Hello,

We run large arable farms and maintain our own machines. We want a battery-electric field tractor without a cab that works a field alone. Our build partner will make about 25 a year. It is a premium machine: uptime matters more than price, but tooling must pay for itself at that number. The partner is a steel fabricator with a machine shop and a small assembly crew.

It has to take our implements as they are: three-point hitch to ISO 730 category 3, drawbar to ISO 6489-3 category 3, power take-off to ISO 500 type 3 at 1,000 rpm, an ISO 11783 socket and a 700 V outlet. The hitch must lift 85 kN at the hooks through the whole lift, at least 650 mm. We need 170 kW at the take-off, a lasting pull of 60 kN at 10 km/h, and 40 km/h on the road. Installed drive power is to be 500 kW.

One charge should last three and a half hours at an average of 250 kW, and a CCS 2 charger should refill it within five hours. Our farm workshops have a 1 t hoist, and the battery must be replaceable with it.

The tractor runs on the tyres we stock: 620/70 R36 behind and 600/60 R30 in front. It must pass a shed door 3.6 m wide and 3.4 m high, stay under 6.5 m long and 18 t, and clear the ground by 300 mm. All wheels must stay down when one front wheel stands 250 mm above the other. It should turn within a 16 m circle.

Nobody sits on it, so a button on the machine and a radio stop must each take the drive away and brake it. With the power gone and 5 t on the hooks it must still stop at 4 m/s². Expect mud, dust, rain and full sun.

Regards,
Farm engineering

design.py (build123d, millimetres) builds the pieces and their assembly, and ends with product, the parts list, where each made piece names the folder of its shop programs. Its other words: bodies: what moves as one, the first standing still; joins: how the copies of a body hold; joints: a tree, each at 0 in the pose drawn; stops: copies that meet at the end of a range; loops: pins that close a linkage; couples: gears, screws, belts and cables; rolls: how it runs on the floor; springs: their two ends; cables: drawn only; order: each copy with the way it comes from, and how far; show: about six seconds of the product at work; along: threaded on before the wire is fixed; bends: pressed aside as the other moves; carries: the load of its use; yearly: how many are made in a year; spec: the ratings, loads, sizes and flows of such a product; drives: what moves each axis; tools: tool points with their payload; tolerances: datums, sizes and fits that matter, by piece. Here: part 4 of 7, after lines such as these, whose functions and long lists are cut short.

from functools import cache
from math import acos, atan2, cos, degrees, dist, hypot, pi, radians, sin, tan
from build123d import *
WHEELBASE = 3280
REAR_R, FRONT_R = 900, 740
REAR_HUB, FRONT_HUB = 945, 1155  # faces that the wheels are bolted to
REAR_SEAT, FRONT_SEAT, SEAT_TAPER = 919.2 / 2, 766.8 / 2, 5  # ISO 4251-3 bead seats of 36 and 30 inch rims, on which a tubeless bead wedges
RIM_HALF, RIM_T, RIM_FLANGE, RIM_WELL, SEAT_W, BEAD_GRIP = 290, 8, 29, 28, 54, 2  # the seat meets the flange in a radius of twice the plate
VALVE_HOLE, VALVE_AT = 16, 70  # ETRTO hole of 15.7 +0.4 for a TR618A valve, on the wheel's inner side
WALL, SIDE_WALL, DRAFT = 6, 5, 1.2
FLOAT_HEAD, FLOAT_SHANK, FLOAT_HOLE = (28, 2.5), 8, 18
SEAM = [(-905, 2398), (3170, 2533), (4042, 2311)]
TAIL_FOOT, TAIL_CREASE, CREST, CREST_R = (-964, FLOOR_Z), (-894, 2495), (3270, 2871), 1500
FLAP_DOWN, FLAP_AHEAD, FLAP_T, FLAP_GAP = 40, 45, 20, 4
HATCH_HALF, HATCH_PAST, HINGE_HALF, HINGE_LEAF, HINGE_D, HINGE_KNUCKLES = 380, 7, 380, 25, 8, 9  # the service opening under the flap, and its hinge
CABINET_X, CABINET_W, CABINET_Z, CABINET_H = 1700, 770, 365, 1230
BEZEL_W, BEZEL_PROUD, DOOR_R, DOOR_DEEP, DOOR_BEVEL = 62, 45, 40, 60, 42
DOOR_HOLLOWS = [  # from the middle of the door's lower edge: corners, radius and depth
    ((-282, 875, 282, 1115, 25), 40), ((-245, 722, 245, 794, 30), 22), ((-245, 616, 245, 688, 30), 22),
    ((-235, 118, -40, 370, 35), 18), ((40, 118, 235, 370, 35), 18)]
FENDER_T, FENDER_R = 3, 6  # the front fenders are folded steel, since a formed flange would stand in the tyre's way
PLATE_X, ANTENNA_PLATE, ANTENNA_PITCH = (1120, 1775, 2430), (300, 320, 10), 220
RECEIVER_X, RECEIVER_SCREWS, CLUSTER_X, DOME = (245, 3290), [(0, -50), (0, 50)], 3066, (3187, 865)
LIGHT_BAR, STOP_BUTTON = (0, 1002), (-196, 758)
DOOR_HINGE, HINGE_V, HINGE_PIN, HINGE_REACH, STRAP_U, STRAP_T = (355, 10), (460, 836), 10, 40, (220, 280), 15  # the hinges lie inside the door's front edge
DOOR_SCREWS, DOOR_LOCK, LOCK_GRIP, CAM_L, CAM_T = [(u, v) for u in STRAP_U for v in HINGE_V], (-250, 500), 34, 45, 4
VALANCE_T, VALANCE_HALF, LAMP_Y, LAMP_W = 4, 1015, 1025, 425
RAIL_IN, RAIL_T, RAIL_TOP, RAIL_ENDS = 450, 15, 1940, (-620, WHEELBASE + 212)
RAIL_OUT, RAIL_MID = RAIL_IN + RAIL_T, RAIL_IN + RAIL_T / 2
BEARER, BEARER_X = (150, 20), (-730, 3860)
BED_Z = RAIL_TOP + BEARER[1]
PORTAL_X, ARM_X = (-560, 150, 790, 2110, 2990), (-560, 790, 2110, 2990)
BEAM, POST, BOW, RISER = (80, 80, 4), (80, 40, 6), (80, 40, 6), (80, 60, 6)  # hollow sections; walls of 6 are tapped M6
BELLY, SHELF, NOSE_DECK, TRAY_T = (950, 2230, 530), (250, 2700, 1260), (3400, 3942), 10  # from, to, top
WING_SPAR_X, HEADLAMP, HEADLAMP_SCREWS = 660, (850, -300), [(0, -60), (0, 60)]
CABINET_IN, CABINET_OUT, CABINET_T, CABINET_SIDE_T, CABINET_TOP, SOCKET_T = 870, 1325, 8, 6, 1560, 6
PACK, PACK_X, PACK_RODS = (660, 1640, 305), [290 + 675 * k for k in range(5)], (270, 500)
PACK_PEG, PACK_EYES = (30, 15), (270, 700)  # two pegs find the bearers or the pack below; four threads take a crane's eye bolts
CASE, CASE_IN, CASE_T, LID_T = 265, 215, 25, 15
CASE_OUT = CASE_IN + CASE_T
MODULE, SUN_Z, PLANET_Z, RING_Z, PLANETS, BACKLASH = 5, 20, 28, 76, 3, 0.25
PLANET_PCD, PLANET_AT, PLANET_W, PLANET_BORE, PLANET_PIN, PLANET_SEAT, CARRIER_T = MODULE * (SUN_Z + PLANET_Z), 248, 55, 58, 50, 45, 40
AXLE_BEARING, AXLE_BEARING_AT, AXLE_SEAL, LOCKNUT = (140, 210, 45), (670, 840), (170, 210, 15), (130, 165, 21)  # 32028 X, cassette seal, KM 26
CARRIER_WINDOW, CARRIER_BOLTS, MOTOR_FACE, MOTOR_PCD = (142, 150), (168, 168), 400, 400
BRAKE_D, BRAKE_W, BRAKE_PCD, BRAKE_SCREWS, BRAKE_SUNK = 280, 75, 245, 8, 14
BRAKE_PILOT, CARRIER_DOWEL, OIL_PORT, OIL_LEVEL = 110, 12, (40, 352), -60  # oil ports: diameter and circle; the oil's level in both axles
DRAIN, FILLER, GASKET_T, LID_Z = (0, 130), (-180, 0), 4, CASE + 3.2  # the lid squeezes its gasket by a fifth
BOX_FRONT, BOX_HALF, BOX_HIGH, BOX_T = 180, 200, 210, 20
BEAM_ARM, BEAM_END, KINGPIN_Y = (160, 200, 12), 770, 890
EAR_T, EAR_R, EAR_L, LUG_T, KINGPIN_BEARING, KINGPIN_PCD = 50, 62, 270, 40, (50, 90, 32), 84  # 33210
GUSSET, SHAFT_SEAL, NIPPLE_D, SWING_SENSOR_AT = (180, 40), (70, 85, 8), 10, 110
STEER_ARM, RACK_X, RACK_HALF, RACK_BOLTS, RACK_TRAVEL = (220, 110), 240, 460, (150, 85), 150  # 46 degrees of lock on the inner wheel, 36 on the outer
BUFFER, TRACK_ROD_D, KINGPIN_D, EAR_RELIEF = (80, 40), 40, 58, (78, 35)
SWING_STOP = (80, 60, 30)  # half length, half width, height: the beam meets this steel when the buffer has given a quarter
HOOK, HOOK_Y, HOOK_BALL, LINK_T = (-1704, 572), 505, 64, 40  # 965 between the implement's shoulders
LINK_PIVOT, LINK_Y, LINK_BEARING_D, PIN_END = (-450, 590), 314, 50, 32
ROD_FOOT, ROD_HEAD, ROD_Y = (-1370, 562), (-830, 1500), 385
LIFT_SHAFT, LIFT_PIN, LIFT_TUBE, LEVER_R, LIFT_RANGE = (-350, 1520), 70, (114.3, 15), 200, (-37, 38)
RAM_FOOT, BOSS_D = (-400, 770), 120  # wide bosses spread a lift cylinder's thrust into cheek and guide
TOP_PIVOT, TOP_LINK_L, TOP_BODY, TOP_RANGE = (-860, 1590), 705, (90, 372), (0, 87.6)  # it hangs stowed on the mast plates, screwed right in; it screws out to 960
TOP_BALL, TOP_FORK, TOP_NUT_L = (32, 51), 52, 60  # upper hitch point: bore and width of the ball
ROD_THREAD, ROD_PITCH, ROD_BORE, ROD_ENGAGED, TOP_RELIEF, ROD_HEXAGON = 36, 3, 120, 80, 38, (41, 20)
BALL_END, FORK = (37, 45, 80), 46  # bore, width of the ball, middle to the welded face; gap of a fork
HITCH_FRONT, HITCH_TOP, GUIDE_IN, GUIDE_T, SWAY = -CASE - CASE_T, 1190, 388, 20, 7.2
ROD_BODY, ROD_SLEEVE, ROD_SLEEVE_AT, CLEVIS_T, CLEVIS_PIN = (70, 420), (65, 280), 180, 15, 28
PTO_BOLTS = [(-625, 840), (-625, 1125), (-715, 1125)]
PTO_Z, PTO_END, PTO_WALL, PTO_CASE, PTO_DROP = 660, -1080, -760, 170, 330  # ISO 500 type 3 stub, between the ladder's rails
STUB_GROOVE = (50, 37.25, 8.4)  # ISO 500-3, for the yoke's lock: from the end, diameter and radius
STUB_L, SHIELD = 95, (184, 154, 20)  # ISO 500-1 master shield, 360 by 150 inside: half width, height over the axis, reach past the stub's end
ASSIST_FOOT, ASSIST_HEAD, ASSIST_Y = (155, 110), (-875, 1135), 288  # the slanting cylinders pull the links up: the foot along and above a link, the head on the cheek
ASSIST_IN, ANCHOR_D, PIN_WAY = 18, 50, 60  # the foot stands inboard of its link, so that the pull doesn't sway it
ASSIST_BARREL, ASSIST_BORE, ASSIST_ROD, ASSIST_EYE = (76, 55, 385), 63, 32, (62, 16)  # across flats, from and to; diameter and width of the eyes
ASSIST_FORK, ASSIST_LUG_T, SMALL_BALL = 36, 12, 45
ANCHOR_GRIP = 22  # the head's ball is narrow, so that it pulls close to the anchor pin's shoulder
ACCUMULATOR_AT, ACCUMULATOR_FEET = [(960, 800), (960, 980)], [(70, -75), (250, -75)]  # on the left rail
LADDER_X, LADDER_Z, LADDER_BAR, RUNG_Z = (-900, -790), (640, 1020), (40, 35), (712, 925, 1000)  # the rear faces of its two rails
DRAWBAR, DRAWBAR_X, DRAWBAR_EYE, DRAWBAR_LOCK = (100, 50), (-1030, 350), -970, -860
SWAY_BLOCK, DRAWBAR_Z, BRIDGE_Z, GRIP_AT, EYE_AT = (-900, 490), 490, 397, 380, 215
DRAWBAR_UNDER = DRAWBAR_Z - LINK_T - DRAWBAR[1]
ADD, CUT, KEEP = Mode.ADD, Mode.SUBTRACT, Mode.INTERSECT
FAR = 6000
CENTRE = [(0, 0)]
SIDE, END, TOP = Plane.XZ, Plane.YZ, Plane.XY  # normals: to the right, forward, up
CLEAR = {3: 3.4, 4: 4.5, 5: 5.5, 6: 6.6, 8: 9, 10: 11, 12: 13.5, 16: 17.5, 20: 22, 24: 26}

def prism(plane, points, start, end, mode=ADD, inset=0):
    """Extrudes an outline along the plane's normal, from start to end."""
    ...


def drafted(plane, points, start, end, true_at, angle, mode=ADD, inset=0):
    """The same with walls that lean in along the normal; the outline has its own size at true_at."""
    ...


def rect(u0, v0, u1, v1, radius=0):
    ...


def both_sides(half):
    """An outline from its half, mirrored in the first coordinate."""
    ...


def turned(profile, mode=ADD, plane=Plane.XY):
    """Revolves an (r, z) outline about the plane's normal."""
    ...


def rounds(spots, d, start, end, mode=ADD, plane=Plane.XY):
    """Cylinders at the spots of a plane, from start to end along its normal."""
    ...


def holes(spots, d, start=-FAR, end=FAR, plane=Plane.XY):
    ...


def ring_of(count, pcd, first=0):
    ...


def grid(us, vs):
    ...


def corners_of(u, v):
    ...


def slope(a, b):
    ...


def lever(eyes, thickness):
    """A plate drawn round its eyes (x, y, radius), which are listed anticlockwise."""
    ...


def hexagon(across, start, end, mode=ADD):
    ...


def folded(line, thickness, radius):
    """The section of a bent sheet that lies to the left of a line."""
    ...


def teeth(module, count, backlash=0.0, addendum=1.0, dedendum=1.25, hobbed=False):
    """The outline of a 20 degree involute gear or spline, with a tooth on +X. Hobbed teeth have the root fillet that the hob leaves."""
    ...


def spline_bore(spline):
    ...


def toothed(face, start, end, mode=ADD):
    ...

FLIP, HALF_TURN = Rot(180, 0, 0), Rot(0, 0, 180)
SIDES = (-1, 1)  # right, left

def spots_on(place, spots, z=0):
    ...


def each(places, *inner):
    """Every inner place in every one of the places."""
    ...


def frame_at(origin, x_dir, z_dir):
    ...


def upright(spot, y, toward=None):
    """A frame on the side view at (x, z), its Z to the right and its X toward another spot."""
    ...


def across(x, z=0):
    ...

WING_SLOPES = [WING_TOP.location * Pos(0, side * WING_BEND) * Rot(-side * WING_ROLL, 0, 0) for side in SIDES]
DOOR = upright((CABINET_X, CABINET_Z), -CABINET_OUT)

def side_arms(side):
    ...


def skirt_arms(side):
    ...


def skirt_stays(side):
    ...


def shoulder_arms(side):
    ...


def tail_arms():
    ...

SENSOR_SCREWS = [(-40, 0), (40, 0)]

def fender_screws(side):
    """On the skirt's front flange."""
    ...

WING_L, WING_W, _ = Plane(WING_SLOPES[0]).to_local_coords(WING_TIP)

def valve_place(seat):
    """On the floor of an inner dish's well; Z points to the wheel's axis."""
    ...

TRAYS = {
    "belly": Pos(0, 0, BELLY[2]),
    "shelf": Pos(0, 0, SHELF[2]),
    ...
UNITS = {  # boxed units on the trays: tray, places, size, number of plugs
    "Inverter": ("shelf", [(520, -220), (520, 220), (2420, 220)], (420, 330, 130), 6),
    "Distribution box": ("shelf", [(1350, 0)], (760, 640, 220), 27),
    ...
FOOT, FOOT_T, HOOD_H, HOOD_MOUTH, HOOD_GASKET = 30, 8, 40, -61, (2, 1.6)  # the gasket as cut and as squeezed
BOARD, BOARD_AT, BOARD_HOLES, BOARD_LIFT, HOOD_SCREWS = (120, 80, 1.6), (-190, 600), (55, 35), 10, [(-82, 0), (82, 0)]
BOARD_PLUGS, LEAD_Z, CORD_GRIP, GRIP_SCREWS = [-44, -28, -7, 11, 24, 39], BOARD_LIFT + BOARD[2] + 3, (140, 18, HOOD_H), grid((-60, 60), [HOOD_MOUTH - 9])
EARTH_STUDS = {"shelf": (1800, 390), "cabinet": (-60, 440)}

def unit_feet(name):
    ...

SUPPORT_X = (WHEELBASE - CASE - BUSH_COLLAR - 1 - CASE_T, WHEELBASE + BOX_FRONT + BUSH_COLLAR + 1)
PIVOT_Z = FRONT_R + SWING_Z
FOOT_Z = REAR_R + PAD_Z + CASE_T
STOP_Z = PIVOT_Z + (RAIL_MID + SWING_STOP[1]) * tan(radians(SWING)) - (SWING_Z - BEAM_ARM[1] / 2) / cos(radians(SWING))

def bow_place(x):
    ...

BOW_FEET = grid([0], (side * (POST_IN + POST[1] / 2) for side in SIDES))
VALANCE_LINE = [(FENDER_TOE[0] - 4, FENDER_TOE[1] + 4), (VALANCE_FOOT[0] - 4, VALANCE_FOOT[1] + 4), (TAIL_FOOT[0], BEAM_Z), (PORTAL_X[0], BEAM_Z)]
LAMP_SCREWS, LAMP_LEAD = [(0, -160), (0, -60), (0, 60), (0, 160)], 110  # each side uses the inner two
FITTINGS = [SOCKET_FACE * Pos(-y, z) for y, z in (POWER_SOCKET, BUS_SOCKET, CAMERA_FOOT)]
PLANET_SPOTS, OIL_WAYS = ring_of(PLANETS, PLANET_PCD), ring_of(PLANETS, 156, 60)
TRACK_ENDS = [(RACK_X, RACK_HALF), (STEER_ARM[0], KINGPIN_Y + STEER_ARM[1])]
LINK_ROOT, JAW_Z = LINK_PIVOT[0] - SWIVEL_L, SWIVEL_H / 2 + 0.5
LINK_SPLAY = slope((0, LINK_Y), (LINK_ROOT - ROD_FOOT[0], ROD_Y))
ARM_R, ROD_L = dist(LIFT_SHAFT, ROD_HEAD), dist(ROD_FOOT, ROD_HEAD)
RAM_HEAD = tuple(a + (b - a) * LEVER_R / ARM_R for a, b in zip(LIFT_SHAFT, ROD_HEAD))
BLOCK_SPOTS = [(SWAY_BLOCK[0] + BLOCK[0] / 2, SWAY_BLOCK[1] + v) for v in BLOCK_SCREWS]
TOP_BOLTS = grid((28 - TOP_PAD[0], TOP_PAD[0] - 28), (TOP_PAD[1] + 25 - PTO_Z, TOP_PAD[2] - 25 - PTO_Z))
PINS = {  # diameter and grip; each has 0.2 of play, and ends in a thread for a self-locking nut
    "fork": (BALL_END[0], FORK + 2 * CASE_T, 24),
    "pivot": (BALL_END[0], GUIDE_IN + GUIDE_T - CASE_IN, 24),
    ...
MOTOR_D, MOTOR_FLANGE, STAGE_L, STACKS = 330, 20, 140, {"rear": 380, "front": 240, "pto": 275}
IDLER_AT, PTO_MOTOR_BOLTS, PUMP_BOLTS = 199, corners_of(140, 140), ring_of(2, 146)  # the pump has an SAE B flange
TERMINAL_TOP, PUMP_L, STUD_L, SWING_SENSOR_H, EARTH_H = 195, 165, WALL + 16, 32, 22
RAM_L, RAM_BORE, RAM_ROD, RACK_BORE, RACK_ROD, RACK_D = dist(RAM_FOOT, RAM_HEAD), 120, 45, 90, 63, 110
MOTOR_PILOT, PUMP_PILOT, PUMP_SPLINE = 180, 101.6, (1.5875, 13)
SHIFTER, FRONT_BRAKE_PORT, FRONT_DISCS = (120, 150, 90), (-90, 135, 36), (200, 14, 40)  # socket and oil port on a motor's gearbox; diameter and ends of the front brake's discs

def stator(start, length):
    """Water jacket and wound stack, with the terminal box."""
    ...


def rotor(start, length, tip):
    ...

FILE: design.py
def make_pto_gearbox():
    """Z points forward from its rear face, on the axis of the stub. The master shield belongs to it."""
    half, high, reach = SHIELD
    lip = PTO_END - PTO_WALL - reach
    neck = lip + reach + STUB_L + 15  # it bears the shaft close to the stub
    with BuildPart() as part:
        prism(TOP, both_sides([(110, -130, 40), (CASE_IN, 120, 40), (CASE_IN, PTO_DROP + 175, 20)]), 0, PTO_CASE)
        turned([(0, neck), (55, neck), (75, -20), (75, 0), (0, 0)])
        prism(TOP, folded(both_sides([(half, -50), (half, high - 55), (half - 55, high)]), 4, 8), lip, 0)
        prism(END, [(-50, lip), (-50, lip + 3 * reach), (30, lip)], -FAR, FAR, CUT)  # room for the driveline in a bend
        holes(TOP_BOLTS, 20, 0, 35)
        holes(CENTRE, 242, 25, PTO_CASE - 25)
        holes([(0, IDLER_AT)], 270, 25, PTO_CASE - 25)
        holes([(0, IDLER_AT)], 50.2, 10, PTO_CASE - 10)
        holes([(0, PTO_DROP)], 50.4, 25)
        holes(CENTRE, 55.2, -FAR, PTO_CASE - 10)
        holes([(u, PTO_DROP + v) for u, v in PTO_MOTOR_BOLTS], 16, PTO_CASE - 32)
        holes(PUMP_BOLTS, 12, PTO_CASE - 22)
        holes(CENTRE, PUMP_PILOT, PTO_CASE - 10)
        for start, end in ((-CASE_IN, 35 - CASE_IN), (CASE_IN - 35, CASE_IN)):
            holes([(z - PTO_Z, x - PTO_WALL) for x, z in PTO_BOLTS], 20, start, end, END)
    return part.part


def make_pto_idler():
    with BuildPart() as part:
        turned([(0, 10), (25, 10), (25, 26), (105, 26), (105, 68), (79.5, 68), (79.5, 140), (25, 140), (25, PTO_CASE - 10), (0, PTO_CASE - 10)])
    return part.part


def make_pto_shaft():
    """ISO 500 type 3 stub, 45 across with 20 splines, and the discs of its clutch."""
    end, (at, d, radius) = PTO_END - PTO_WALL, STUB_GROOVE
    with BuildPart() as part:
        toothed(teeth(2.117, 20, 0, 0.6, 0.6), end, end + STUB_L)
        with Locations((0, 0, end + at)):
            Torus(d / 2 + radius, radius, mode=CUT)
        turned([(0, end + STUB_L), (27.5, end + STUB_L), (27.5, 25), (80, 25), (80, 68), (15, 68), (15, 100), (0, 100)])
    return part.part


def make_pto_wheel():
    """It runs with the motor and drives the pump; its drum takes the stub along only while the clutch has oil."""
    with BuildPart() as part:
        turned([(0, 101), (15.1, 101), (15.1, 68.2), (80.2, 68.2), (80.2, 28), (90, 28), (90, 72), (119, 72), (119, 140), (27.5, 140), (27.5, PTO_CASE - 10), (0, PTO_CASE - 10)])
        toothed(spline_bore(PUMP_SPLINE), PTO_CASE - 44, PTO_CASE, CUT)
    return part.part


def make_pto_stator():
    with BuildPart() as part:
        prism(TOP, rect(-168, -168, 168, 168, 28), 0, MOTOR_FLANGE)
        holes(CENTRE, 50.4)
        holes(PTO_MOTOR_BOLTS, CLEAR[16])
        stator(0, STACKS["pto"])
    return part.part


def make_pto_rotor():
    with BuildPart() as part:
        rotor(0, STACKS["pto"], 26 - PTO_CASE)
    return part.part


def make_oil_pump():
    with BuildPart() as part:
        lever([(-73, 0, 18), (0, -1, 58), (73, 0, 18), (0, 1, 58)], TRAY_T)
        prism(TOP, rect(-55, -75, 55, 75, 25), TRAY_T, PUMP_L)
        rounds(CENTRE, PUMP_PILOT - 0.05, -9.5, 0)
        holes(PUMP_BOLTS, CLEAR[12])
        holes(CENTRE, 30.2, -FAR, 130)
        holes(CENTRE, 80.2, 59.9, 110.1)
    return part.part


def make_pump_rotor():
    with BuildPart() as part:
        toothed(teeth(*PUMP_SPLINE), -41, -8)
        rounds(CENTRE, 30, -8, 128)
        rounds(CENTRE, 80, 60, 110)
    return part.part


def make_swing_buffer():
    with BuildPart() as part:
        rounds(CENTRE, BUFFER[0], 0, BUFFER[1])
        rounds(CENTRE, 12, -13, 0)
    return part.part


PACK_PLUGS, PACK_SOCKET = grid((-280, 100, 180, 280), [100]), (140, 100)
PACK_PEGS = grid([0], (-PACK_RODS[1], PACK_RODS[1]))


def make_battery_pack():
    """Power leaves on the left; coolant and the data bus come in on the right."""
    length, width, high = PACK
    with BuildPart() as part:
        prism(TOP, rect(-length / 2, 20 - width / 2, length / 2, width / 2 - 20, 30), 0, high)
        prism(TOP, rect(-length / 2 - 4, -width / 2, length / 2 + 4, width / 2, 30), high - 50, high - 38)
        rounds(PACK_PLUGS, 36, 0, width / 2, plane=SIDE)
        rounds([PACK_SOCKET], 70, -width / 2, 0, plane=SIDE)
        holes(corners_of(*PACK_RODS), 18)
        rounds(PACK_PEGS, PACK_PEG[0], -PACK_PEG[1], 0)
        chamfer(part.edges().group_by(Axis.Z)[0], 8)
        holes(PACK_PEGS, PACK_PEG[0] + 1, high - PACK_PEG[1] - 2)
        holes(corners_of(*PACK_EYES), 20, high - 35)
    return part.part


def plug_spots(name):
    if name == "Charge inlet":  # in one row, which leaves the other half of its lid to the charging plug and the hand
        return grid([-60], (-100, -45, 10, 65))
    (length, width, _), count = UNITS[name][2:]
    rows = min(count, max(round((count * width / length) ** 0.5), 1))
    columns = -(-count // rows)
    return [((k // rows + 0.5) * length / columns - length / 2, (k % rows + 0.5) * width / rows - width / 2) for k in range(count)]


PLUG_D, PLUG_H = 38, 25


def boxed_unit(name):
    """A sealed case on a foot plate, with keyed sockets on its lid."""
    length, width, high = UNITS[name][2]
    prism(TOP, rect(-length / 2 - FOOT, -width / 2, length / 2 + FOOT, width / 2, 10), 0, FOOT_T)
    prism(TOP, rect(-length / 2, -width / 2, length / 2, width / 2, 15), 0, high)
    rounds(plug_spots(name), PLUG_D, high, high + PLUG_H)
    holes(unit_feet(name), CLEAR[8])


def make_unit(name):
    with BuildPart() as part:
        boxed_unit(name)
    return part.part


def make_radiator():
    deep, _, high = UNITS["Radiator"][2]
    with BuildPart() as part:
        boxed_unit("Radiator")
        fan = Plane((-deep / 2, 0, high / 2 + 10), z_dir=(-1, 0, 0))
        turned([(240, 0), (250, 0), (250, 90), (240, 90)], plane=fan)
        rounds(CENTRE, 150, 0, 120, plane=fan)
        with Locations(fan), PolarLocations(150, 7), Locations(Pos(0, 0, 55) * Rot(30, 0, 0)):
            Box(165, 70, 4)
    return part.part


def make_control_panel():
    high = UNITS["Control panel"][2][2]
    with BuildPart() as part:
        boxed_unit("Control panel")
        prism(TOP, rect(-70, -20, 70, 110, 6), high - 4, high, CUT)  # display
        rounds(grid((-120, -40, 40, 120), [-80]), 44, high, high + 14)  # isolator, key switch, mode switch, data port
        for u in (-120, -40, 40):
            prism(TOP, rect(u - 5, -98, u + 5, -62, 2), high, high + 34)
    return part.part


def make_charge_inlet():
    high = UNITS["Charge inlet"][2][2]
    with BuildPart() as part:
        boxed_unit("Charge inlet")
        rounds([(60, 85)], 72, high, high + 40)  # caps of the IEC 62196-3 Combo 2 socket
        prism(TOP, rect(25, 12, 95, 56, 20), high, high + 40)
    return part.part


def make_receiver():
    """Its round end points along X."""
    rows = [(-148, 72, 92), (-110, 84, 100), (-40, 96, 104), (40, 97, 97), (100, 76, 70), (135, 44, 36), (148, 14, 10)]  # x, half width, height
    with BuildPart() as part:
        for x, half, high in rows:
            with BuildSketch(END.offset(x)):
                with BuildLine():
                    Spline((half, 0), (0.74 * half, 0.76 * high), (0, high), (-0.74 * half, 0.76 * high), (-half, 0), tangents=((0, 1), (0, -1)))
                    Line((-half, 0), (half, 0))
                make_face()
        loft()
        holes([(-215, 0)], 190, 22)
        holes(RECEIVER_SCREWS, 6, 0, 16)
    return part.part


def stud(length):
    rounds(CENTRE, 12, -length, 0)


def make_rod_antenna():
    with BuildPart() as part:
        turned([(0, 0), (13, 0), (13, 30), (10, 34), (10, 150, 4), (0, 150)])
        stud(ANTENNA_PLATE[2] + STUD_L)
    return part.part


def make_antenna_cluster():
    with BuildPart() as part:
        turned([(0, 0), (66, 0), (66, 28, 8), (0, 28)])
        rounds(ring_of(2, 70, 90), 20, 28, 175)
        rounds(ring_of(2, 70), 22, 28, 75)
        stud(STUD_L)
    return part.part


def make_camera_dome():
    with BuildPart() as part:
        turned([(0, 0), (50, 0), (50, 10, 3), (44, 10), (44, 62, 42), (0, 62)])
        stud(STUD_L)
    return part.part


LAMP_SLOPE = Rot(0, -slope(*VALANCE_LINE[:2]), 0)


def make_cord_grip():
    """It takes the pull of the leads, and of the door, off the stop board's terminals."""
    (length, width, high), v = CORD_GRIP, GRIP_SCREWS[0][1]
    with BuildPart() as part:
        prism(TOP, rect(-length / 2, v - width / 2, length / 2, v + width / 2, 4), HOOD_GASKET[1], high)
        holes([(u, LEAD_Z) for u in BOARD_PLUGS], 6.2, plane=SIDE)  # the lips that grip aren't drawn
        holes(GRIP_SCREWS, CLEAR[6])
    return part.part


def make_tail_lamp():
    rise = tan(radians(slope(*VALANCE_LINE[:2])))
    with BuildPart() as part:
        prism(SIDE, [(-18, -18 * rise), (-18, 30, 4), (36, 36 * rise)], -LAMP_W / 2, LAMP_W / 2)
        holes(LAMP_SCREWS, 6, 0, 16, Plane(LAMP_SLOPE))
    return part.part


def make_tail_lens():
    with BuildPart() as part:
        prism(END, rect(8 - LAMP_W / 2, -18, LAMP_W / 2 - 8, 24, 6), -28, -18)
        prism(END, rect(-2, -20, 2, 30), -28, -24, CUT)
    return part.part


def hinge_leaf(moving):
    """About the hinge's axis. The leaves lie on each other, and take the knuckles in turn; the fixed one holds the pin."""
    leaf, pitch = FLAP_GAP / 2, 2 * HINGE_HALF / HINGE_KNUCKLES
    low = moving * leaf - HINGE_D / 2
    with BuildPart() as part:
        prism(SIDE, rect(-HINGE_LEAF, low, -1, low + leaf), -HINGE_HALF, HINGE_HALF)
        for k in range(HINGE_KNUCKLES):
            start = k * pitch - HINGE_HALF
            if k % 2 == moving:
                rounds(CENTRE, HINGE_D - 0.4, start + 0.2, start + pitch - 0.2, plane=SIDE)
            else:
                prism(SIDE, rect(-HINGE_D / 2 - 1, -HINGE_D, 0, HINGE_D), start, start + pitch, CUT)
        rounds(CENTRE, HINGE_D / 2 + 0.1 * moving - 0.5, -HINGE_HALF, HINGE_HALF, CUT if moving else ADD, SIDE)
    return part.part


def make_deck_leaf():
    return hinge_leaf(False)


def make_flap_leaf():
    return hinge_leaf(True)


def make_headlamp():
    with BuildPart() as part:
        prism(SIDE, [(-100, 0), (70, 0), (40, 72, 8), (-100, 30, 10)], -95, 95)
        holes(HEADLAMP_SCREWS, 6, 0, 16)
    return part.part


def make_headlamp_lens():
    with BuildPart() as part:
        prism(Plane((70, 0, 0), x_dir=(0, 1, 0), z_dir=(12, 0, 5)), rect(-85, 10, 85, 66, 8), 0, 6)
    return part.part


def make_light_bar():
    with BuildPart() as part:
        prism(TOP, rect(-255, -40, 255, 40, 6), 0, 28)
        holes(SENSOR_SCREWS, 6, 0, 16)
    return part.part


def make_light_bar_lens():
    with BuildPart() as part:
        prism(TOP, rect(-210, -30, 210, 30, 3), 28, 56)
    return part.part


def make_stop_button():
    with BuildPart() as part:
        turned([(0, -45), (11, -45), (11, 0), (18, 0), (18, 14), (29, 16), (29, 36, 8), (0, 38)])
    return part.part


def make_lock_body():
    with BuildPart() as part:
        turned([(6.1, 0.2 - LOCK_GRIP), (11, 0.2 - LOCK_GRIP), (11, 0), (14, 0), (13, 4), (8.1, 4), (8.1, -8), (6.1, -8)])
    return part.part


def make_lock_spindle():
    with BuildPart() as part:
        turned([(0, -LOCK_GRIP), (6, -LOCK_GRIP), (6, -7.9), (8, -7.9), (8, -4), (0, -4)])
        prism(TOP, rect(-4, -4, 4, 4), -LOCK_GRIP - CAM_T + 0.5, 3)
        holes(CENTRE, 6, -FAR, 10 - LOCK_GRIP)
    return part.part


def make_lock_cam():
    with BuildPart() as part:
        prism(TOP, rect(-CAM_L, -9, 10, 9, 6), -LOCK_GRIP - CAM_T, -LOCK_GRIP)
        chamfer(part.faces().sort_by(Axis.Z)[-1].edges(), 2)
        prism(TOP, rect(-4.05, -4.05, 4.05, 4.05), -FAR, 0, CUT)
    return part.part


def make_panel_nut():
    with BuildPart() as part:
        hexagon(30, 0, 8)
        holes(CENTRE, 22)
    return part.part


def make_front_lidar():
    with BuildPart() as part:
        prism(TOP, rect(-70, -55, 70, 55, 12), 0, 30)
        rounds([(0, 62)], 104, -40, 40, plane=SIDE)
        holes(SENSOR_SCREWS, 6, 0, 16)
    return part.part


def make_stereo_camera():
    with BuildPart() as part:
        prism(TOP, rect(-130, -40, 130, 40, 20), 0, 50)
        rounds(ring_of(2, 180), 44, 50, 60)
        holes(SENSOR_SCREWS, 6, 0, 16)
    return part.part


def make_rear_radar():
    with BuildPart() as part:
        drafted(TOP, rect(-58, -110, 58, 95, 24), 0, 120, 0, 6)
        split(bisect_by=Plane(Pos(0, 0, 92) * Rot(-13, 0, 0)), keep=Keep.BOTTOM)
        holes(SENSOR_SCREWS, 6, 0, 16)
    return part.part


def fitting_foot():
    prism(TOP, rect(-52, -30, 52, 30, 12), 0, WALL)
    holes(SENSOR_SCREWS, CLEAR[6])


def make_swing_sensor():
    with BuildPart() as part:
        fitting_foot()
        prism(TOP, rect(-28, -28, 28, 28, 6), 0, SWING_SENSOR_H)
    return part.part


def make_power_socket():
    with BuildPart() as part:
        fitting_foot()
        rounds(CENTRE, 38, -25, 70)
        for start in (WALL, 22, 38):
            rounds(CENTRE, 66, start, start + 12)
    return part.part


def make_bus_socket():
    with BuildPart() as part:
        fitting_foot()
        turned([(0, -25), (19, -25), (19, 0), (28, 0), (28, 26, 5), (0, 26)])
    return part.part


def make_rear_scanner():
    """Lidar and camera under a hood, on an arm."""
    with BuildPart() as part:
        fitting_foot()
        prism(TOP, rect(-24, -24, 24, 24, 5), 0, 122)
        drafted(SIDE, rect(-36, 52, 36, 118, 8), 20, 125, 20, -19)
        rounds([(0, 88)], 120, 125, 178, plane=SIDE)
    return part.part


# Standard parts. Screws from M10 up are grade 10.9; all that go into tapped holes are set with thread locker.

WASHER = (6.4, 12, 1.6)  # ISO 7089 M6
HEXAGONS = {6: (10, 4, 5.2), 12: (18, 7.5, 10.8), 16: (24, 10, 14.8), 20: (30, 12.5, 18), 24: (36, 15, 21.5), 36: (55, 22.5, 18)}  # across flats, height of a head and of a nut


def make_cap_screw(d, length):
    with BuildPart() as part:
        head = {3: 5.5, 6: 10, 8: 13, 10: 16}.get(d, 1.5 * d) / 2
        turned([(0, -length), (d / 2, -length), (d / 2, 0), (head, 0), (head, d), (0, d)])
        hexagon({3: 2.5, 6: 5}.get(d, d - 2), 0.45 * d, d, CUT)
    return part.part


def make_bolt(d, length):
    with BuildPart() as part:
        rounds(CENTRE, d, -length, 0)
        hexagon(HEXAGONS[d][0], 0, HEXAGONS[d][1])
    return part.part


def make_button_screw(length):
    with BuildPart() as part:
        turned([(0, -length), (3, -length), (3, 0), (5.25, 0), (5.25, 0.6), (2.6, 3.3), (0, 3.3)])
        hexagon(4, 1.2, 3.3, CUT)
    return part.part


def make_sunk_screw(length):
    with BuildPart() as part:
        turned([(0, -length), (3, -length), (3, -3.72), (6.72, 0), (0, 0)])
        hexagon(4, -2.5, 0, CUT)
    return part.part


def make_float_screw(wall):
    """Its shoulder seats on the frame, so that its head holds a cover without pinching it."""
    (head, high), shank = FLOAT_HEAD, FLOAT_SHANK / 2
    with BuildPart() as part:
        turned([(0, -wall - 10), (3, -wall - 10), (3, -wall), (shank, -wall), (shank, 0), (head / 2, 0), (head / 2, 1), (head / 4, high), (0, high)])
        hexagon(4, -1, high, CUT)
    return part.part


def make_rod_screw():
    across_flats, high = ROD_HEXAGON
    with BuildPart() as part:
        rounds(CENTRE, ROD_THREAD, -ROD_SCREW_L, 0)
        hexagon(across_flats, -(ROD_SCREW_L + high) / 2, (high - ROD_SCREW_L) / 2)
    return part.part


def make_tyre_valve():
    with BuildPart() as part:
        turned([(0, -6), (13, -6), (13, 0), (VALVE_HOLE / 2, 0), (VALVE_HOLE / 2, 26), (6, 26), (6, 36), (4, 36), (4, 50), (0, 50)])
        holes(CENTRE, 5)  # its core is left out
    return part.part


def make_valve_nut():
    with BuildPart() as part:
        turned([(VALVE_HOLE / 2, 0), (11, 0), (11, 7), (10, 8), (VALVE_HOLE / 2, 8)])
    return part.part


def make_nut(d, flange=0):
    with BuildPart() as part:
        hexagon(HEXAGONS[d][0], 0, d if flange else HEXAGONS[d][2])
        if flange:
            rounds(CENTRE, flange, 0, 4)
        holes(CENTRE, d)
    return part.part


def make_washer():
    bore, d, thickness = WASHER
    with BuildPart() as part:
        rounds(CENTRE, d, 0, thickness)
        holes(CENTRE, bore)
    return part.part


def make_round(d, start, end):
    with BuildPart() as part:
        rounds(CENTRE, d, start, end)
    return part.part


def make_hinge_screw():
    with BuildPart() as part:
        turned([(0, -13), (4, -13), (4, 0), (HINGE_PIN / 2, 0), (HINGE_PIN / 2, 16), (8, 16), (8, 23), (0, 23)])
        hexagon(5, 19, 23, CUT)
    return part.part


def make_fitting(d, length, across_flats, top, bore=0):
    """A screwed-in nipple, gland, breather or stud: its thread, a hexagon, and a round end (diameter, height)."""
    with BuildPart() as part:
        rounds(CENTRE, d, -length, 0)
        hexagon(across_flats, 0, 0.4 * top[1])
        rounds(CENTRE, top[0], 0, top[1])
        if bore:
            holes(CENTRE, bore)
    return part.part


def make_dipstick():
    with BuildPart() as part:
        add(make_fitting(20, 14, 30, (26, 25)))
        rounds(CENTRE, 5, OIL_LEVEL - 30 - LID_Z - LID_T, 0)
    return part.part


def make_board_spacer():
    with BuildPart() as part:
        hexagon(5.5, 0, BOARD_LIFT)
        rounds(CENTRE, 3, -6, 0)
        holes(CENTRE, 3, BOARD_LIFT - 7)
    return part.part


# Where the pieces stand. Of a pair, the right one comes first.

HOME = Pos()
REAR, FRONT = Pos(0, 0, REAR_R), Pos(WHEELBASE, 0, FRONT_R)
OUTWARD = [SIDE.location, FLIP * SIDE.location]
REAR_OUT, FRONT_OUT = each([REAR], *OUTWARD), each([FRONT], *OUTWARD)
KNUCKLES = each(FRONT_OUT, Pos(0, 0, KINGPIN_Y))
DIFFERENTIALS = [REAR * SIDE.location, FRONT * HALF_TURN * SIDE.location]
MOTORS = each(DIFFERENTIALS, Pos(MOTOR_FACE, 0, 0) * Rot(0, 90, 0))
WHEELS = [*each(REAR_OUT, Pos(0, 0, REAR_HUB + RIM_T)), *each(FRONT_OUT, Pos(0, 0, FRONT_HUB + RIM_T))]
KINGPINS = [FRONT * frame_at((0, side * KINGPIN_Y, 0), (0, side, 0), (0, 0, up)) for side in SIDES for up in (1, -1)]
PLANET_PLACES = each(REAR_OUT, *(Pos(*spot, PLANET_AT) * Rot(0, 0, 180 / PLANET_Z + 360 * k / PLANETS * (1 + SUN_Z / PLANET_Z)) for k, spot in enumerate(PLANET_SPOTS)))
TRACK_BALLS = [FRONT * frame_at((a[0], side * a[1], 0), (b[0] - a[0], side * (b[1] - a[1]), 0), (0, 0, 1)) for side in SIDES for a, b in (TRACK_ENDS, TRACK_ENDS[::-1])]
RACK = FRONT * Pos(RACK_X, 0, 0) * SIDE.location
PADS = [Pos(0, side * RAIL_MID, FOOT_Z) for side in SIDES]
BUFFERS = [Pos(WHEELBASE, side * RAIL_MID, STOP_Z + SWING_STOP[2]) for side in SIDES]
KEEPERS = [across(SUPPORT_X[1] + CASE_T, PIVOT_Z), upright(LIFT_SHAFT, -RAIL_OUT - CASE_T)]
LINKS = [Pos(LINK_ROOT, side * LINK_Y, LINK_PIVOT[1]) * Rot(0, 0, 180 - side * LINK_SPLAY) * SIDE.location for side in SIDES]
SWAY_PINS, HOOKS = each(LINKS, SIDE.location.inverse()), [upright(HOOK, side * HOOK_Y) for side in SIDES]
RODS = [upright(ROD_FOOT, side * ROD_Y, ROD_HEAD) for side in SIDES]
ROD_HEADS = [upright(ROD_HEAD, side * ROD_Y, ROD_FOOT) for side in SIDES]
RAMS = [upright(RAM_FOOT, side * LINK_Y + BALL_END[1] / 2, RAM_HEAD) for side in SIDES]
TOP_ENDS = [upright(TOP_PIVOT, 0) * Rot(0, 0, -90), upright((TOP_PIVOT[0], TOP_PIVOT[1] - TOP_LINK_L), 0) * Rot(0, 0, 90)]
BALL_ENDS = [*TRACK_BALLS, *ROD_HEADS]
TOP_BODY_AT = BALL_END[2] + 18
BLOCKS = [frame_at((BLOCK_SPOTS[0][0], side * CASE_OUT, SWAY_BLOCK[1]), (-side, 0, 0), (0, side, 0)) for side in SIDES]
ALONG = END.location  # turns a bar's Z onto X
PTO = across(PTO_WALL, PTO_Z)
PTO_IDLER, PTO_MOTOR = PTO * Pos(0, IDLER_AT), PTO * Pos(0, PTO_DROP, PTO_CASE)
ACCUMULATORS = [upright(spot, RAIL_OUT + 50) for spot in ACCUMULATOR_AT]
ASSIST_FEET = [link * Pos(*ASSIST_FOOT, -side * ASSIST_IN) for side, link in zip(SIDES, LINKS)]
ASSIST_HEADS = [upright(ASSIST_HEAD, side * ASSIST_Y) for side in SIDES]
ASSISTS = [frame_at(foot.position, way, way.cross(way.cross(Vector(0, 1, 0)))) for foot, head in zip(ASSIST_FEET, ASSIST_HEADS) for way in [head.position - foot.position]]
LADDERS = [Pos(LADDER_BAR[0] / 2, side * (CASE_IN + LADDER_BAR[1] / 2), 0) for side in SIDES]
HOLDER = Pos(TOP_PIVOT[0], 0, HITCH_TOP + LINK_T)
PACKS = [Pos(x, 0, BED_Z + tier * PACK[2]) for x in PACK_X for tier in (0, 1)]
PACK_TIES = [Pos(x + u, v, BED_Z + 2 * PACK[2]) for x in PACK_X for u, v in corners_of(*PACK_RODS)]
TIE_L = 2 * PACK[2] + BEARER[1]
ARMS = [*side_arms(-1), *side_arms(1), *tail_arms(), *skirt_arms(-1), *skirt_arms(1), *shoulder_arms(-1), *shoulder_arms(1)]
SIDE_ARMS, SUNK_ARMS, LONG_ARMS = 4 * len(ARM_X), 4 * len(ARM_X) + len(SIDES), len(ARMS) - 2 * len(ARM_X)
HEADLAMPS = [wing * Pos(HEADLAMP[0], -side * HEADLAMP[1], FENDER_T) for side, wing in zip(SIDES, WING_SLOPES)]
WING_LIPS = [wing * frame_at((WING_L - FENDER_T / 2, side * FENDER_R, 0), (0, side, 0), (side, 0, 0)) for side, wing in zip(SIDES, WING_SLOPES)]
FENDER_SCREWS = [*fender_screws(-1), *fender_screws(1)]
TAIL_BELT = Pos(SEAM[0][0], 0, SEAM[0][1]) * Rot(0, 90 - slope(TAIL_FOOT, SEAM[0]), 0) * Pos(WALL, 0, -WALL / 2)
BAR = DOOR * Pos(*LIGHT_BAR, DOOR_DEEP - DOOR_HOLLOWS[0][1])
BUTTON = DOOR * Pos(*STOP_BUTTON, DOOR_DEEP - DOOR_HOLLOWS[1][1])
LOCK = DOOR * Pos(*DOOR_LOCK, DOOR_DEEP)
HINGES = [Pos(CABINET_X + DOOR_HINGE[0], -CABINET_OUT - DOOR_HINGE[1], CABINET_Z + v - STRAP_T / 2) for v in HINGE_V]

EARTHS = [TRAYS[on] * Pos(*spot) for on, spot in EARTH_STUDS.items()]
SWING_SENSOR = FRONT * Pos(0, -BOX_HALF - SWING_SENSOR_AT, BEAM_ARM[1] / 2) * Rot(0, 0, 90)
BOARD_PLACE = TRAYS["cabinet"] * Pos(*BOARD_AT)
ROD_SCREW_L = round(ROD_L - BALL_END[2] - ROD_BODY[1] - ROD_SLEEVE_AT - ROD_SLEEVE[1] + 2 * ROD_ENGAGED, -1)
TOP_SCREW_L, TOP_LEFT_SCREW_L = 335, 200
VALVES = [wheel * FLIP * valve_place(seat) for wheel, seat in zip(WHEELS, (REAR_SEAT, REAR_SEAT, FRONT_SEAT, FRONT_SEAT))]
STAYS = [*skirt_stays(-1), *skirt_stays(1)]
POST_CAPS = [bow_place(x) * Pos(u, v, -BOW[1] / 2) for x in PORTAL_X for u, v in BOW_FEET]
BULKHEAD = across(PORTAL_X[1] - RAIL_T)


def along_z(places, *distances):
    return each(places, *(Pos(0, 0, z) for z in distances))


def from_outside(spot, y):
    """A right and a left place at (x, z), with Z pointing outward."""
    return along_z(each([Pos(spot[0], 0, spot[1])], *OUTWARD), y)


def pattern(places, spots, z=0):
    return each(places, *spots_on(HOME, spots, z))


def from_behind(places, spots, wall):
    return each(pattern(places, spots, -wall), FLIP)


def unit_places(name):
    return spots_on(TRAYS[UNITS[name][0]], UNITS[name][1])


AXLE_BEARINGS = each(REAR_OUT, Pos(0, 0, AXLE_BEARING_AT[0] + AXLE_BEARING[2]) * FLIP, Pos(0, 0, AXLE_BEARING_AT[1]))  # back to back
KINGPIN_BEARINGS = along_z(KINGPINS, BEAM_ARM[1] / 2 + EAR_T - KINGPIN_BEARING[2])
PIN_PLACES = {
    "fork": [*along_z(TRACK_BALLS, FORK / 2 + CASE_T), *from_outside(ROD_HEAD, ROD_Y + FORK / 2 + CASE_T)],
    "top": [upright(TOP_PIVOT, -TOP_FORK / 2 - CASE_T)],
    "pivot": [*from_outside(LINK_PIVOT, GUIDE_IN + GUIDE_T), *from_outside(RAM_FOOT, GUIDE_IN + GUIDE_T)],
    "lever": from_outside(RAM_HEAD, ROD_Y + FORK / 2 + CASE_T),
    "sway": along_z(SWAY_PINS, JAW_Z + CASE_T),
    "clevis": from_outside(ROD_FOOT, ROD_Y + ROD_SLEEVE[0] / 2 + CLEVIS_T),
    "assist": [foot * turn * Pos(0, 0, ASSIST_FORK / 2 + ASSIST_LUG_T) for foot, turn in zip(ASSIST_FEET, (HOME, FLIP))],
    "anchor": each(from_outside(ASSIST_HEAD, ASSIST_Y - ANCHOR_GRIP / 2), FLIP),
    "drawbar": [Pos(DRAWBAR_LOCK, 0, DRAWBAR_UNDER) * FLIP],
}


def pin_nuts(*kinds):
    return [place * Pos(0, 0, -PINS[kind][1]) * FLIP for kind in kinds for place in PIN_PLACES[kind]]


# Harness and hoses. A kind is a diameter and a sheath.
PACK_LEAD, MOTOR_LEAD, AUX_LEAD = ((d, "orange rubber") for d in (22, 32, 14))  # shielded: 2 x 25, 2 or 3 x 70 and 2 x 6 mm2
CHARGE_LEAD = (38, "orange rubber")  # shielded, 2 x 120 mm2: 375 A for hours
BUS_FEED, BUS_LEAD = ((d, "black rubber") for d in (14, 18))  # with the implement bus: 2 x 6 mm2; 2 x 10 and 2 x 4 mm2
MAINS_LEAD = (18, "orange rubber")  # 5 x 6 mm2, three phases of 32 A
SUPPLY, FAN_LEAD, CONTROL, SIGNAL = ((d, "black rubber") for d in (22, 12, 9, 6))  # 2 x 35 and 2 x 6 mm2; 2 x 2.5 mm2 with the data bus; multicore or coaxial
EARTH = (9, "green rubber")  # 25 mm2
SUCTION, MAIN_OIL, OIL, BRAKE_LINE = ((d, "black rubber") for d in (51, 28, 20, 10))  # bores of 38, 19, 12 and 5
MAIN_WATER, WATER = ((d, "blue rubber") for d in (28, 22))  # bores of 22 and 16
BEND, TIGHT_BEND, WIDE_BEND = 3.5, 3, 5.5  # bend radius, in diameters: as a rule, at the least, and where a thin hose flexes


def port(place, straight=0, body="frame"):
    """Where a lead ends: it leaves along the place's Z, and runs at least that far before it bends."""
    return Plane(place), straight, body


def plug(unit, number, copy=1, straight=0):
    return port(unit_places(unit)[copy - 1] * Pos(*plug_spots(unit)[number - 1], UNITS[unit][2][2] + PLUG_H), straight)


def pack(copy, number=0):
    """The power socket on the left, or one of the four on the right: coolant, data, data, coolant."""
    x, z = PACK_PLUGS[number - 1] if number else PACK_SOCKET
    return port(PACKS[copy - 1] * from_outside((x, z), PACK[1] / 2)[not number], 40)


def motor(which, number):
    """On the terminal box: phases, resolver, coolant in, coolant out."""
    place = {"rear": MOTORS[0] * Pos(0, 0, STAGE_L), "front": MOTORS[1] * Pos(0, 0, STAGE_L), "pto": PTO_MOTOR}[which]
    u, v = [(-45, 0), (10, 0), (55, -38), (55, 38)][number - 1]
    return port(place * Pos(u, TERMINAL_TOP, STACKS[which] - 90 + v) * Rot(-90, 0, 0), 60, "axle swing" if which == "front" else "frame")


def shifter(number):
    return port(MOTORS[number - 1] * Pos(*SHIFTER) * Rot(-90, 0, 0), 60, ("frame", "axle swing")[number - 1])


def board(number):
    return port(BOARD_PLACE * Pos(BOARD_PLUGS[number - 1], -BOARD[1] / 2, LEAD_Z) * Rot(90, 0, 0), 60)


def back_of(place, deep=0, body="frame"):
    return port(place * FLIP * Pos(0, 0, deep), 34, body)


def earth(number):
    return port(EARTHS[number - 1] * Pos(0, 0, EARTH_H))


def ram(copy, number=1):
    """On the load-holding valve: oil, position and pressure sensors, and the branch to the slanting cylinder."""
    place = (Pos(180, 95, 12) * ALONG, Pos(180, 95, 35) * ALONG, Pos(140, 112, BALL_END[1] / 2) * Rot(-90, 0, 0))[number - 1]
    return port(RAMS[copy - 1] * place, (80, 40, 40)[number - 1], ("right", "left")[copy - 1] + " lift barrel")


def rack(along):
    return port(RACK * Pos(0, RACK_D / 2, along) * Rot(-90, 0, 0), 120, "axle swing")


def pump(side):
    return port(PTO * Pos(side * 25, -52, PTO_CASE + PUMP_L), 880)


def brake(side):
    return port(REAR * Pos(0, side * (CASE_IN - BRAKE_W / 2), BRAKE_D / 2), 200)


def accumulator(copy):
    return port(ACCUMULATORS[copy - 1] * Pos(370, 0, 0) * ALONG, 120)


def assist(copy):
    return port(ASSISTS[copy - 1] * Pos(ASSIST_BARREL[2] - 65, -60, 0) * Rot(90, 0, 0), 50, ("right", "left")[copy - 1] + " assist barrel")


def lead(kind, start, end, route="", bend=BEND):
    """The route names its straight runs: 'z1700' goes up or down to that height, a bare 'x' to the x of the far end. After a '|' it twists, and goes on with the far end's body."""
    (d, finish), through = kind, []
    fixed, _, carried = route.partition("|")
    first, last = (plane.origin + plane.z_dir * max(straight, bend * d + 4) for plane, straight, _ in (start, end))
    spots = [start[0].origin, first]
    for leg in (fixed + carried).split():
        spots.append(Vector([float(leg[1:] or goal) if axis == leg[0] else at for axis, at, goal in zip("xyz", spots[-1], last)]))
    spots += [last] * ((spots[-1] - last).length > 1) + [end[0].origin]
    bends = [k for k in range(1, len(spots) - 1) if (spots[k] - spots[k - 1]).get_angle(spots[k + 1] - spots[k]) > 1]
    spots = [spots[k] for k in (0, *bends, -1)]
    for k, before, here, after in zip(bends, spots, spots[1:], spots[2:]):
        body = end[2] if carried and k > len(fixed.split()) + 1 else "frame"
        a, b = (here - before).normalized(), (after - here).normalized()
        setback = min(bend * d * max(tan(radians(a.get_angle(b) / 2)), 1), (here - before).length - 2, (after - here).length - 2)
        through += [[body, here - a * setback, a], [body, here + b * setback, b]]
    if end[2] != "frame" and not carried:  # the last bend hangs free, as slack for the joint
        through.pop()
    if start[2] != "frame":
        through.pop(0)
    return {"d": d, "finish": finish, "through": [[start[2], spots[0], start[0].z_dir], *through, [end[2], spots[-1], -end[0].z_dir]]}


# Rails
#   700 V, 715 A: ten packs in parallel, 72 A each, through their own fuses and contactors to the distribution box. It has a fused outlet for
#     each inverter (290, 290 and 145 A), the implement socket (215 A), the converter, the chiller, the heater, the charger and the inlet.
#     It floats. The shields bond every case to the box, and the box and the inlet's earth pin each have a stud on the frame.
#   Charging: the inlet's pilot, proximity, plug lock and thermistor cores go to the charger's controller, which is on the bus; it bars driving while a plug is in.
#   24 V, 180 A: the converter, backed by the buffer battery and its fuses, through the panel's isolator to the master controller's switched outputs.
#   12 V, 65 A: the bus converter, on one of those outputs. It gives the ISO 11783 socket 50 A for an implement's loads and 15 A for its controllers.
#   Safe 24 V, 3 A: the stop board. It holds the contactors, the inverters' torque enable and the brake release valve.
#   200 bar, 90 l/min: the pump ahead of the take-off's clutch, whose motor runs whenever the tractor does. The lift takes 80 l/min, the steering 15.
#     One accumulator keeps the steering, the other the brakes' release.
# Drivers and inputs
#   Rear, take-off and front motor: inverters 1, 2 and 3 (450 A), by a MOTOR_LEAD; each resolver by a SIGNAL lead to the same inverter.
#   Brakes, take-off clutch, steering and lift cylinders: the valve block, by BRAKE_LINE and OIL hoses; each slanting cylinder shares its lift cylinder's load-holding valve; position, pressure and swing sensors by SIGNAL leads to the master controller.
#   Fans, coolant pumps, range shifters, chiller, heater and lamps: outputs of the master controller, by FAN_LEAD, CONTROL and SIGNAL leads.
#   Receivers, antennas, cameras, lidars and radar: the navigation computer, by SIGNAL leads.
#   Stop button and radio stop, two channels each: inputs of the stop board; either one takes the torque off and lets the springs close the brakes of both axles, until the board is reset.
cables = [
    # 700 V
    lead(MOTOR_LEAD, plug("Inverter", 6, 1), motor("rear", 1), "z1580 x220 z y-380 x"),
    lead(MOTOR_LEAD, plug("Inverter", 1, 2), motor("pto", 1), "x0 y420 z x"),
    lead(MOTOR_LEAD, plug("Inverter", 3, 3), motor("front", 1), "z1580 y400 x2820 y z1220 x"),
    lead(MOTOR_LEAD, plug("Distribution box", 1), plug("Inverter", 5, 1), "z1720 y-20 x y"),
    lead(MOTOR_LEAD, plug("Distribution box", 3), plug("Inverter", 5, 2), "z1680 y400 x y"),
    lead(MOTOR_LEAD, plug("Distribution box", 22), plug("Inverter", 1, 3), "x y"),
    lead(CHARGE_LEAD, plug("Distribution box", 21), plug("Charge inlet", 4), "y-740 z860 x y", TIGHT_BEND),
    lead(MOTOR_LEAD, plug("Distribution box", 2), port(FITTINGS[0] * FLIP * Pos(0, 0, 25), 160), "x-80 z1960 y200 z x"),
    lead(PACK_LEAD, plug("Distribution box", 5), pack(1), "z1640 y100 x1460 y580 z1900 x860 y z"),
    lead(PACK_LEAD, plug("Distribution box", 4), pack(2), "z1600 x860 z1760 x1400 y620 x1060 y z"),
    lead(PACK_LEAD, plug("Distribution box", 10), pack(3), "z1680 x1400 y z"),
    lead(PACK_LEAD, plug("Distribution box", 9), pack(4), "z1720 x1380 y620 x y"),
    lead(PACK_LEAD, plug("Distribution box", 20), pack(5), "z1600 x1240 y60 z1840 x1580 z1680 y x"),
    lead(PACK_LEAD, plug("Distribution box", 14), pack(6), "z1680 x1540 y960 x z"),
    lead(PACK_LEAD, plug("Distribution box", 25), pack(7), "z1640 y660 x2160 y z"),
    lead(PACK_LEAD, plug("Distribution box", 19), pack(8), "z1640 y x2060 z"),
    lead(PACK_LEAD, plug("Distribution box", 24), pack(9), "z1800 y400 x3360 z y"),
    lead(PACK_LEAD, plug("Distribution box", 23), pack(10), "z1640 x1740 y620 x2200 y z2000 x"),
    lead(AUX_LEAD, plug("Distribution box", 26), plug("Converter", 1), "z1660 y-40 x y"),
    lead(AUX_LEAD, plug("Distribution box", 12), plug("Charger", 2), "z1560 y100 x1920 y z"),
    lead(AUX_LEAD, plug("Distribution box", 15), plug("Chiller", 1), "z1560 y380 x1400 y520 x z"),
    lead(AUX_LEAD, plug("Distribution box", 18), plug("Heater", 1), "z1620 y-160 x1740 z1500 y x"),
    lead(MAINS_LEAD, plug("Charge inlet", 3), plug("Charger", 3), "x1620 z x1760 y-40 x"),
    lead(EARTH, plug("Distribution box", 13), earth(1), "y100 x y"),
    lead(EARTH, plug("Charge inlet", 1), earth(2), "x"),
    # Oil
    lead(SUCTION, plug("Oil tank", 1, straight=265), pump(1), "y-400 z x640 y"),
    lead(MAIN_OIL, pump(-1), plug("Oil filter", 1), "x480 y z"),
    lead(MAIN_OIL, plug("Oil filter", 2), plug("Valve block", 11), "z1200 x y-20 z900 y"),
    lead(MAIN_OIL, plug("Valve block", 9), plug("Oil cooler", 1), "z940 y60 x y"),
    lead(MAIN_OIL, plug("Oil cooler", 2), plug("Oil tank", 2), "z880 x1680 z1080 y x"),
    lead(OIL, plug("Valve block", 1), ram(1), "x520 z600 x-240 z760 y-480 x z"),
    lead(OIL, plug("Valve block", 6), ram(2), "z1020 x940 y310 z600 x-240 z760 y480 x z"),
    lead(BRAKE_LINE, ram(1, 3), assist(1), "y-430 z", WIDE_BEND),
    lead(BRAKE_LINE, ram(2, 3), assist(2), "y430 z", WIDE_BEND),
    lead(OIL, plug("Valve block", 2), accumulator(1), "z960 y240 x y"),
    lead(OIL, plug("Valve block", 3), accumulator(2), "x900 z580 y420 z800 x y660 z"),
    lead(OIL, plug("Valve block", 12), rack(-165), "x2460 z940 x2920 z1260 y x"),
    lead(OIL, plug("Valve block", 13), rack(165), "z860 x1460 y-460 z1060 y-260 z1220 x2940 y-420 x y"),
    lead(BRAKE_LINE, plug("Valve block", 5), brake(-1), "z820 y-360 z1160 x180 z y"),
    lead(BRAKE_LINE, plug("Valve block", 8), brake(1), "z900 x1080 y-40 z1220 x z1320 y"),
    lead(BRAKE_LINE, plug("Valve block", 14), port(MOTORS[1] * Pos(*FRONT_BRAKE_PORT) * Rot(-90, 0, 0), 140, "axle swing"), "z x1500 y x", WIDE_BEND),
    lead(BRAKE_LINE, plug("Valve block", 4), port(PTO * Pos(30 - CASE_IN, PTO_DROP + 130, PTO_CASE), 130), "z800 x1220 y-60 x1100 z1220 x-340 y z"),
    # Coolant of the drives
    lead(MAIN_WATER, plug("Coolant pump", 1, 1), plug("Charger", 4), "z1540 y x2160 z1280 x"),
    lead(MAIN_WATER, plug("Charger", 1), plug("Inverter", 4, 1), "x2020 z1300 x1800 y340 x760 y100 z x"),
    lead(MAIN_WATER, plug("Inverter", 2, 1), motor("rear", 3), "y-340 x-40 y z1220 x"),
    lead(MAIN_WATER, motor("rear", 4), plug("Inverter", 3, 2), "y340 x220 z1520 x y"),
    lead(MAIN_WATER, plug("Inverter", 2, 2), motor("pto", 3), "z1560 y x-80 z1380 x", TIGHT_BEND),
    lead(MAIN_WATER, motor("pto", 4), plug("Inverter", 2, 3), "z1320 x-80 y z1600 x1900 z1800 x"),
    lead(MAIN_WATER, plug("Inverter", 5, 3), motor("front", 3), "y340 x2825 z y"),
    lead(MAIN_WATER, plug("Radiator", 2, 1), motor("front", 4), "x3360 z1560 y-180 x2800 z1160 y-380 x"),
    lead(MAIN_WATER, plug("Radiator", 3, 1), plug("Coolant pump", 3, 1), "x3360 z1700 x1860 y x"),
    # Coolant of the packs
    lead(WATER, plug("Coolant pump", 2, 2), plug("Heater", 4), "z1580 x1760 y x"),
    lead(WATER, plug("Heater", 2), plug("Chiller", 4), "z1540 y z1760 x"),
    lead(WATER, plug("Chiller", 3), pack(10, 4), "z1760 x1720 y-900 z y-1160 x"),
    lead(WATER, pack(10, 1), pack(8, 4), "x2900 y-1080 x"),
    lead(WATER, pack(8, 1), pack(6, 4), "y-1080 x2220 y"),
    lead(WATER, pack(6, 1), pack(4, 4), "x1540 y-1080 x"),
    lead(WATER, pack(4, 1), pack(2, 4), "y-1080 x860 y"),
    lead(WATER, pack(2, 1), pack(1, 1)),
    lead(WATER, pack(1, 4), pack(3, 1), "x860 y-1080 x"),
    lead(WATER, pack(3, 4), pack(5, 1), "y-1080 x1540 y"),
    lead(WATER, pack(5, 4), pack(7, 1), "x2220 y-1080 x"),
    lead(WATER, pack(7, 4), pack(9, 1), "y-1080 x2900 y"),
    lead(WATER, pack(9, 4), plug("Header tank", 1), "y-980 z2320 y-820 x z"),
    lead(WATER, plug("Header tank", 2), plug("Coolant pump", 3, 2), "x3340 z2180 y z2020 x"),
    # Coolant of the chiller's condenser and the oil
    lead(WATER, plug("Coolant pump", 1, 3), plug("Chiller", 6), "z1560 y700 z1720 x y"),
    lead(WATER, plug("Chiller", 5), plug("Oil cooler", 4), "y340 z1340 x1880 y z"),
    lead(WATER, plug("Oil cooler", 3), plug("Radiator", 3, 2), "z820 x2060 z1740 x3380 z2680 x y"),
    lead(WATER, plug("Radiator", 2, 2), plug("Coolant pump", 3, 3), "x1980 y840 z y680 x"),
    # 24 V and data bus
    lead(SUPPLY, plug("Converter", 2), plug("Buffer battery", 2), "z1680 x"),
    lead(SUPPLY, plug("Buffer battery", 1), plug("Control panel", 2), "x1660 y-700 x y"),
    lead(SUPPLY, plug("Control panel", 1), plug("Master controller", 21), "x1820 z x"),
    lead(FAN_LEAD, plug("Master controller", 20), plug("Radiator", 1, 1), "z1620 y-820 z2200 x z"),
    lead(FAN_LEAD, plug("Master controller", 19), plug("Radiator", 1, 2), "y-1100 x1780 y-1000 z2460 y-820 x3320 z y"),
    lead(CONTROL, plug("Master controller", 18), plug("Navigation computer", 2), "y-1100 z1300 y x1660 z"),
    lead(CONTROL, plug("Master controller", 6), plug("Distribution box", 11), "y-1080 z1460 x1660 y-998 z1640 x1460 y-400 x z"),
    lead(CONTROL, plug("Master controller", 1), plug("Valve block", 10), "y-1020 x1500 z y-420 x"),
    lead(CONTROL, plug("Master controller", 10), plug("Coolant pump", 2, 1), "y-1040 z1280 x1700 y-960 z1680 y700 z x"),
    lead(CONTROL, plug("Master controller", 12), plug("Coolant pump", 1, 2), "z1600 y160 z1500 x1720 y x"),
    lead(CONTROL, plug("Master controller", 22), plug("Coolant pump", 2, 3), "x1720 z1680 y740 x1640 z x"),
    lead(CONTROL, plug("Master controller", 23), shifter(1), "y-1040 z1360 y-1120 x1540 z860 y-420 z1180 x y"),
    lead(CONTROL, plug("Master controller", 24), shifter(2), "z1600 y-800 x1980 z y"),
    lead(CONTROL, plug("Distribution box", 27), plug("Charger", 6), "x z1240 y"),
    lead(CONTROL, plug("Charge inlet", 2), plug("Charger", 5), "x1680 z x1760 y-60 x"),
    lead(CONTROL, plug("Master controller", 7), plug("Chiller", 2), "y-1060 x1380 z1340 x1520 y-980 z1720 x1420 y800 x y"),
    lead(CONTROL, plug("Master controller", 14), plug("Heater", 3), "y-1100 x1460 z1580 x1560 y-840 x1940 y x"),
    lead(BUS_FEED, plug("Master controller", 4), plug("Bus converter", 2), "z1600 y-420 x y", TIGHT_BEND),
    lead(BUS_LEAD, plug("Bus converter", 1), port(FITTINGS[1] * FLIP * Pos(0, 0, 25), 160), "z1560 x260 z y"),
    lead(CONTROL, plug("Distribution box", 7), plug("Inverter", 3, 1), "y-220 x y"),
    lead(CONTROL, plug("Distribution box", 8), plug("Inverter", 6, 2), "x1060 y x"),
    lead(CONTROL, plug("Distribution box", 17), plug("Inverter", 4, 3), "y-40 x2320 y z"),
    lead(CONTROL, plug("Distribution box", 16), pack(10, 3), "z1560 y-820 x1600 z2160 x y-900 z"),
    lead(CONTROL, pack(10, 2), pack(8, 3), "y-1100 x"),
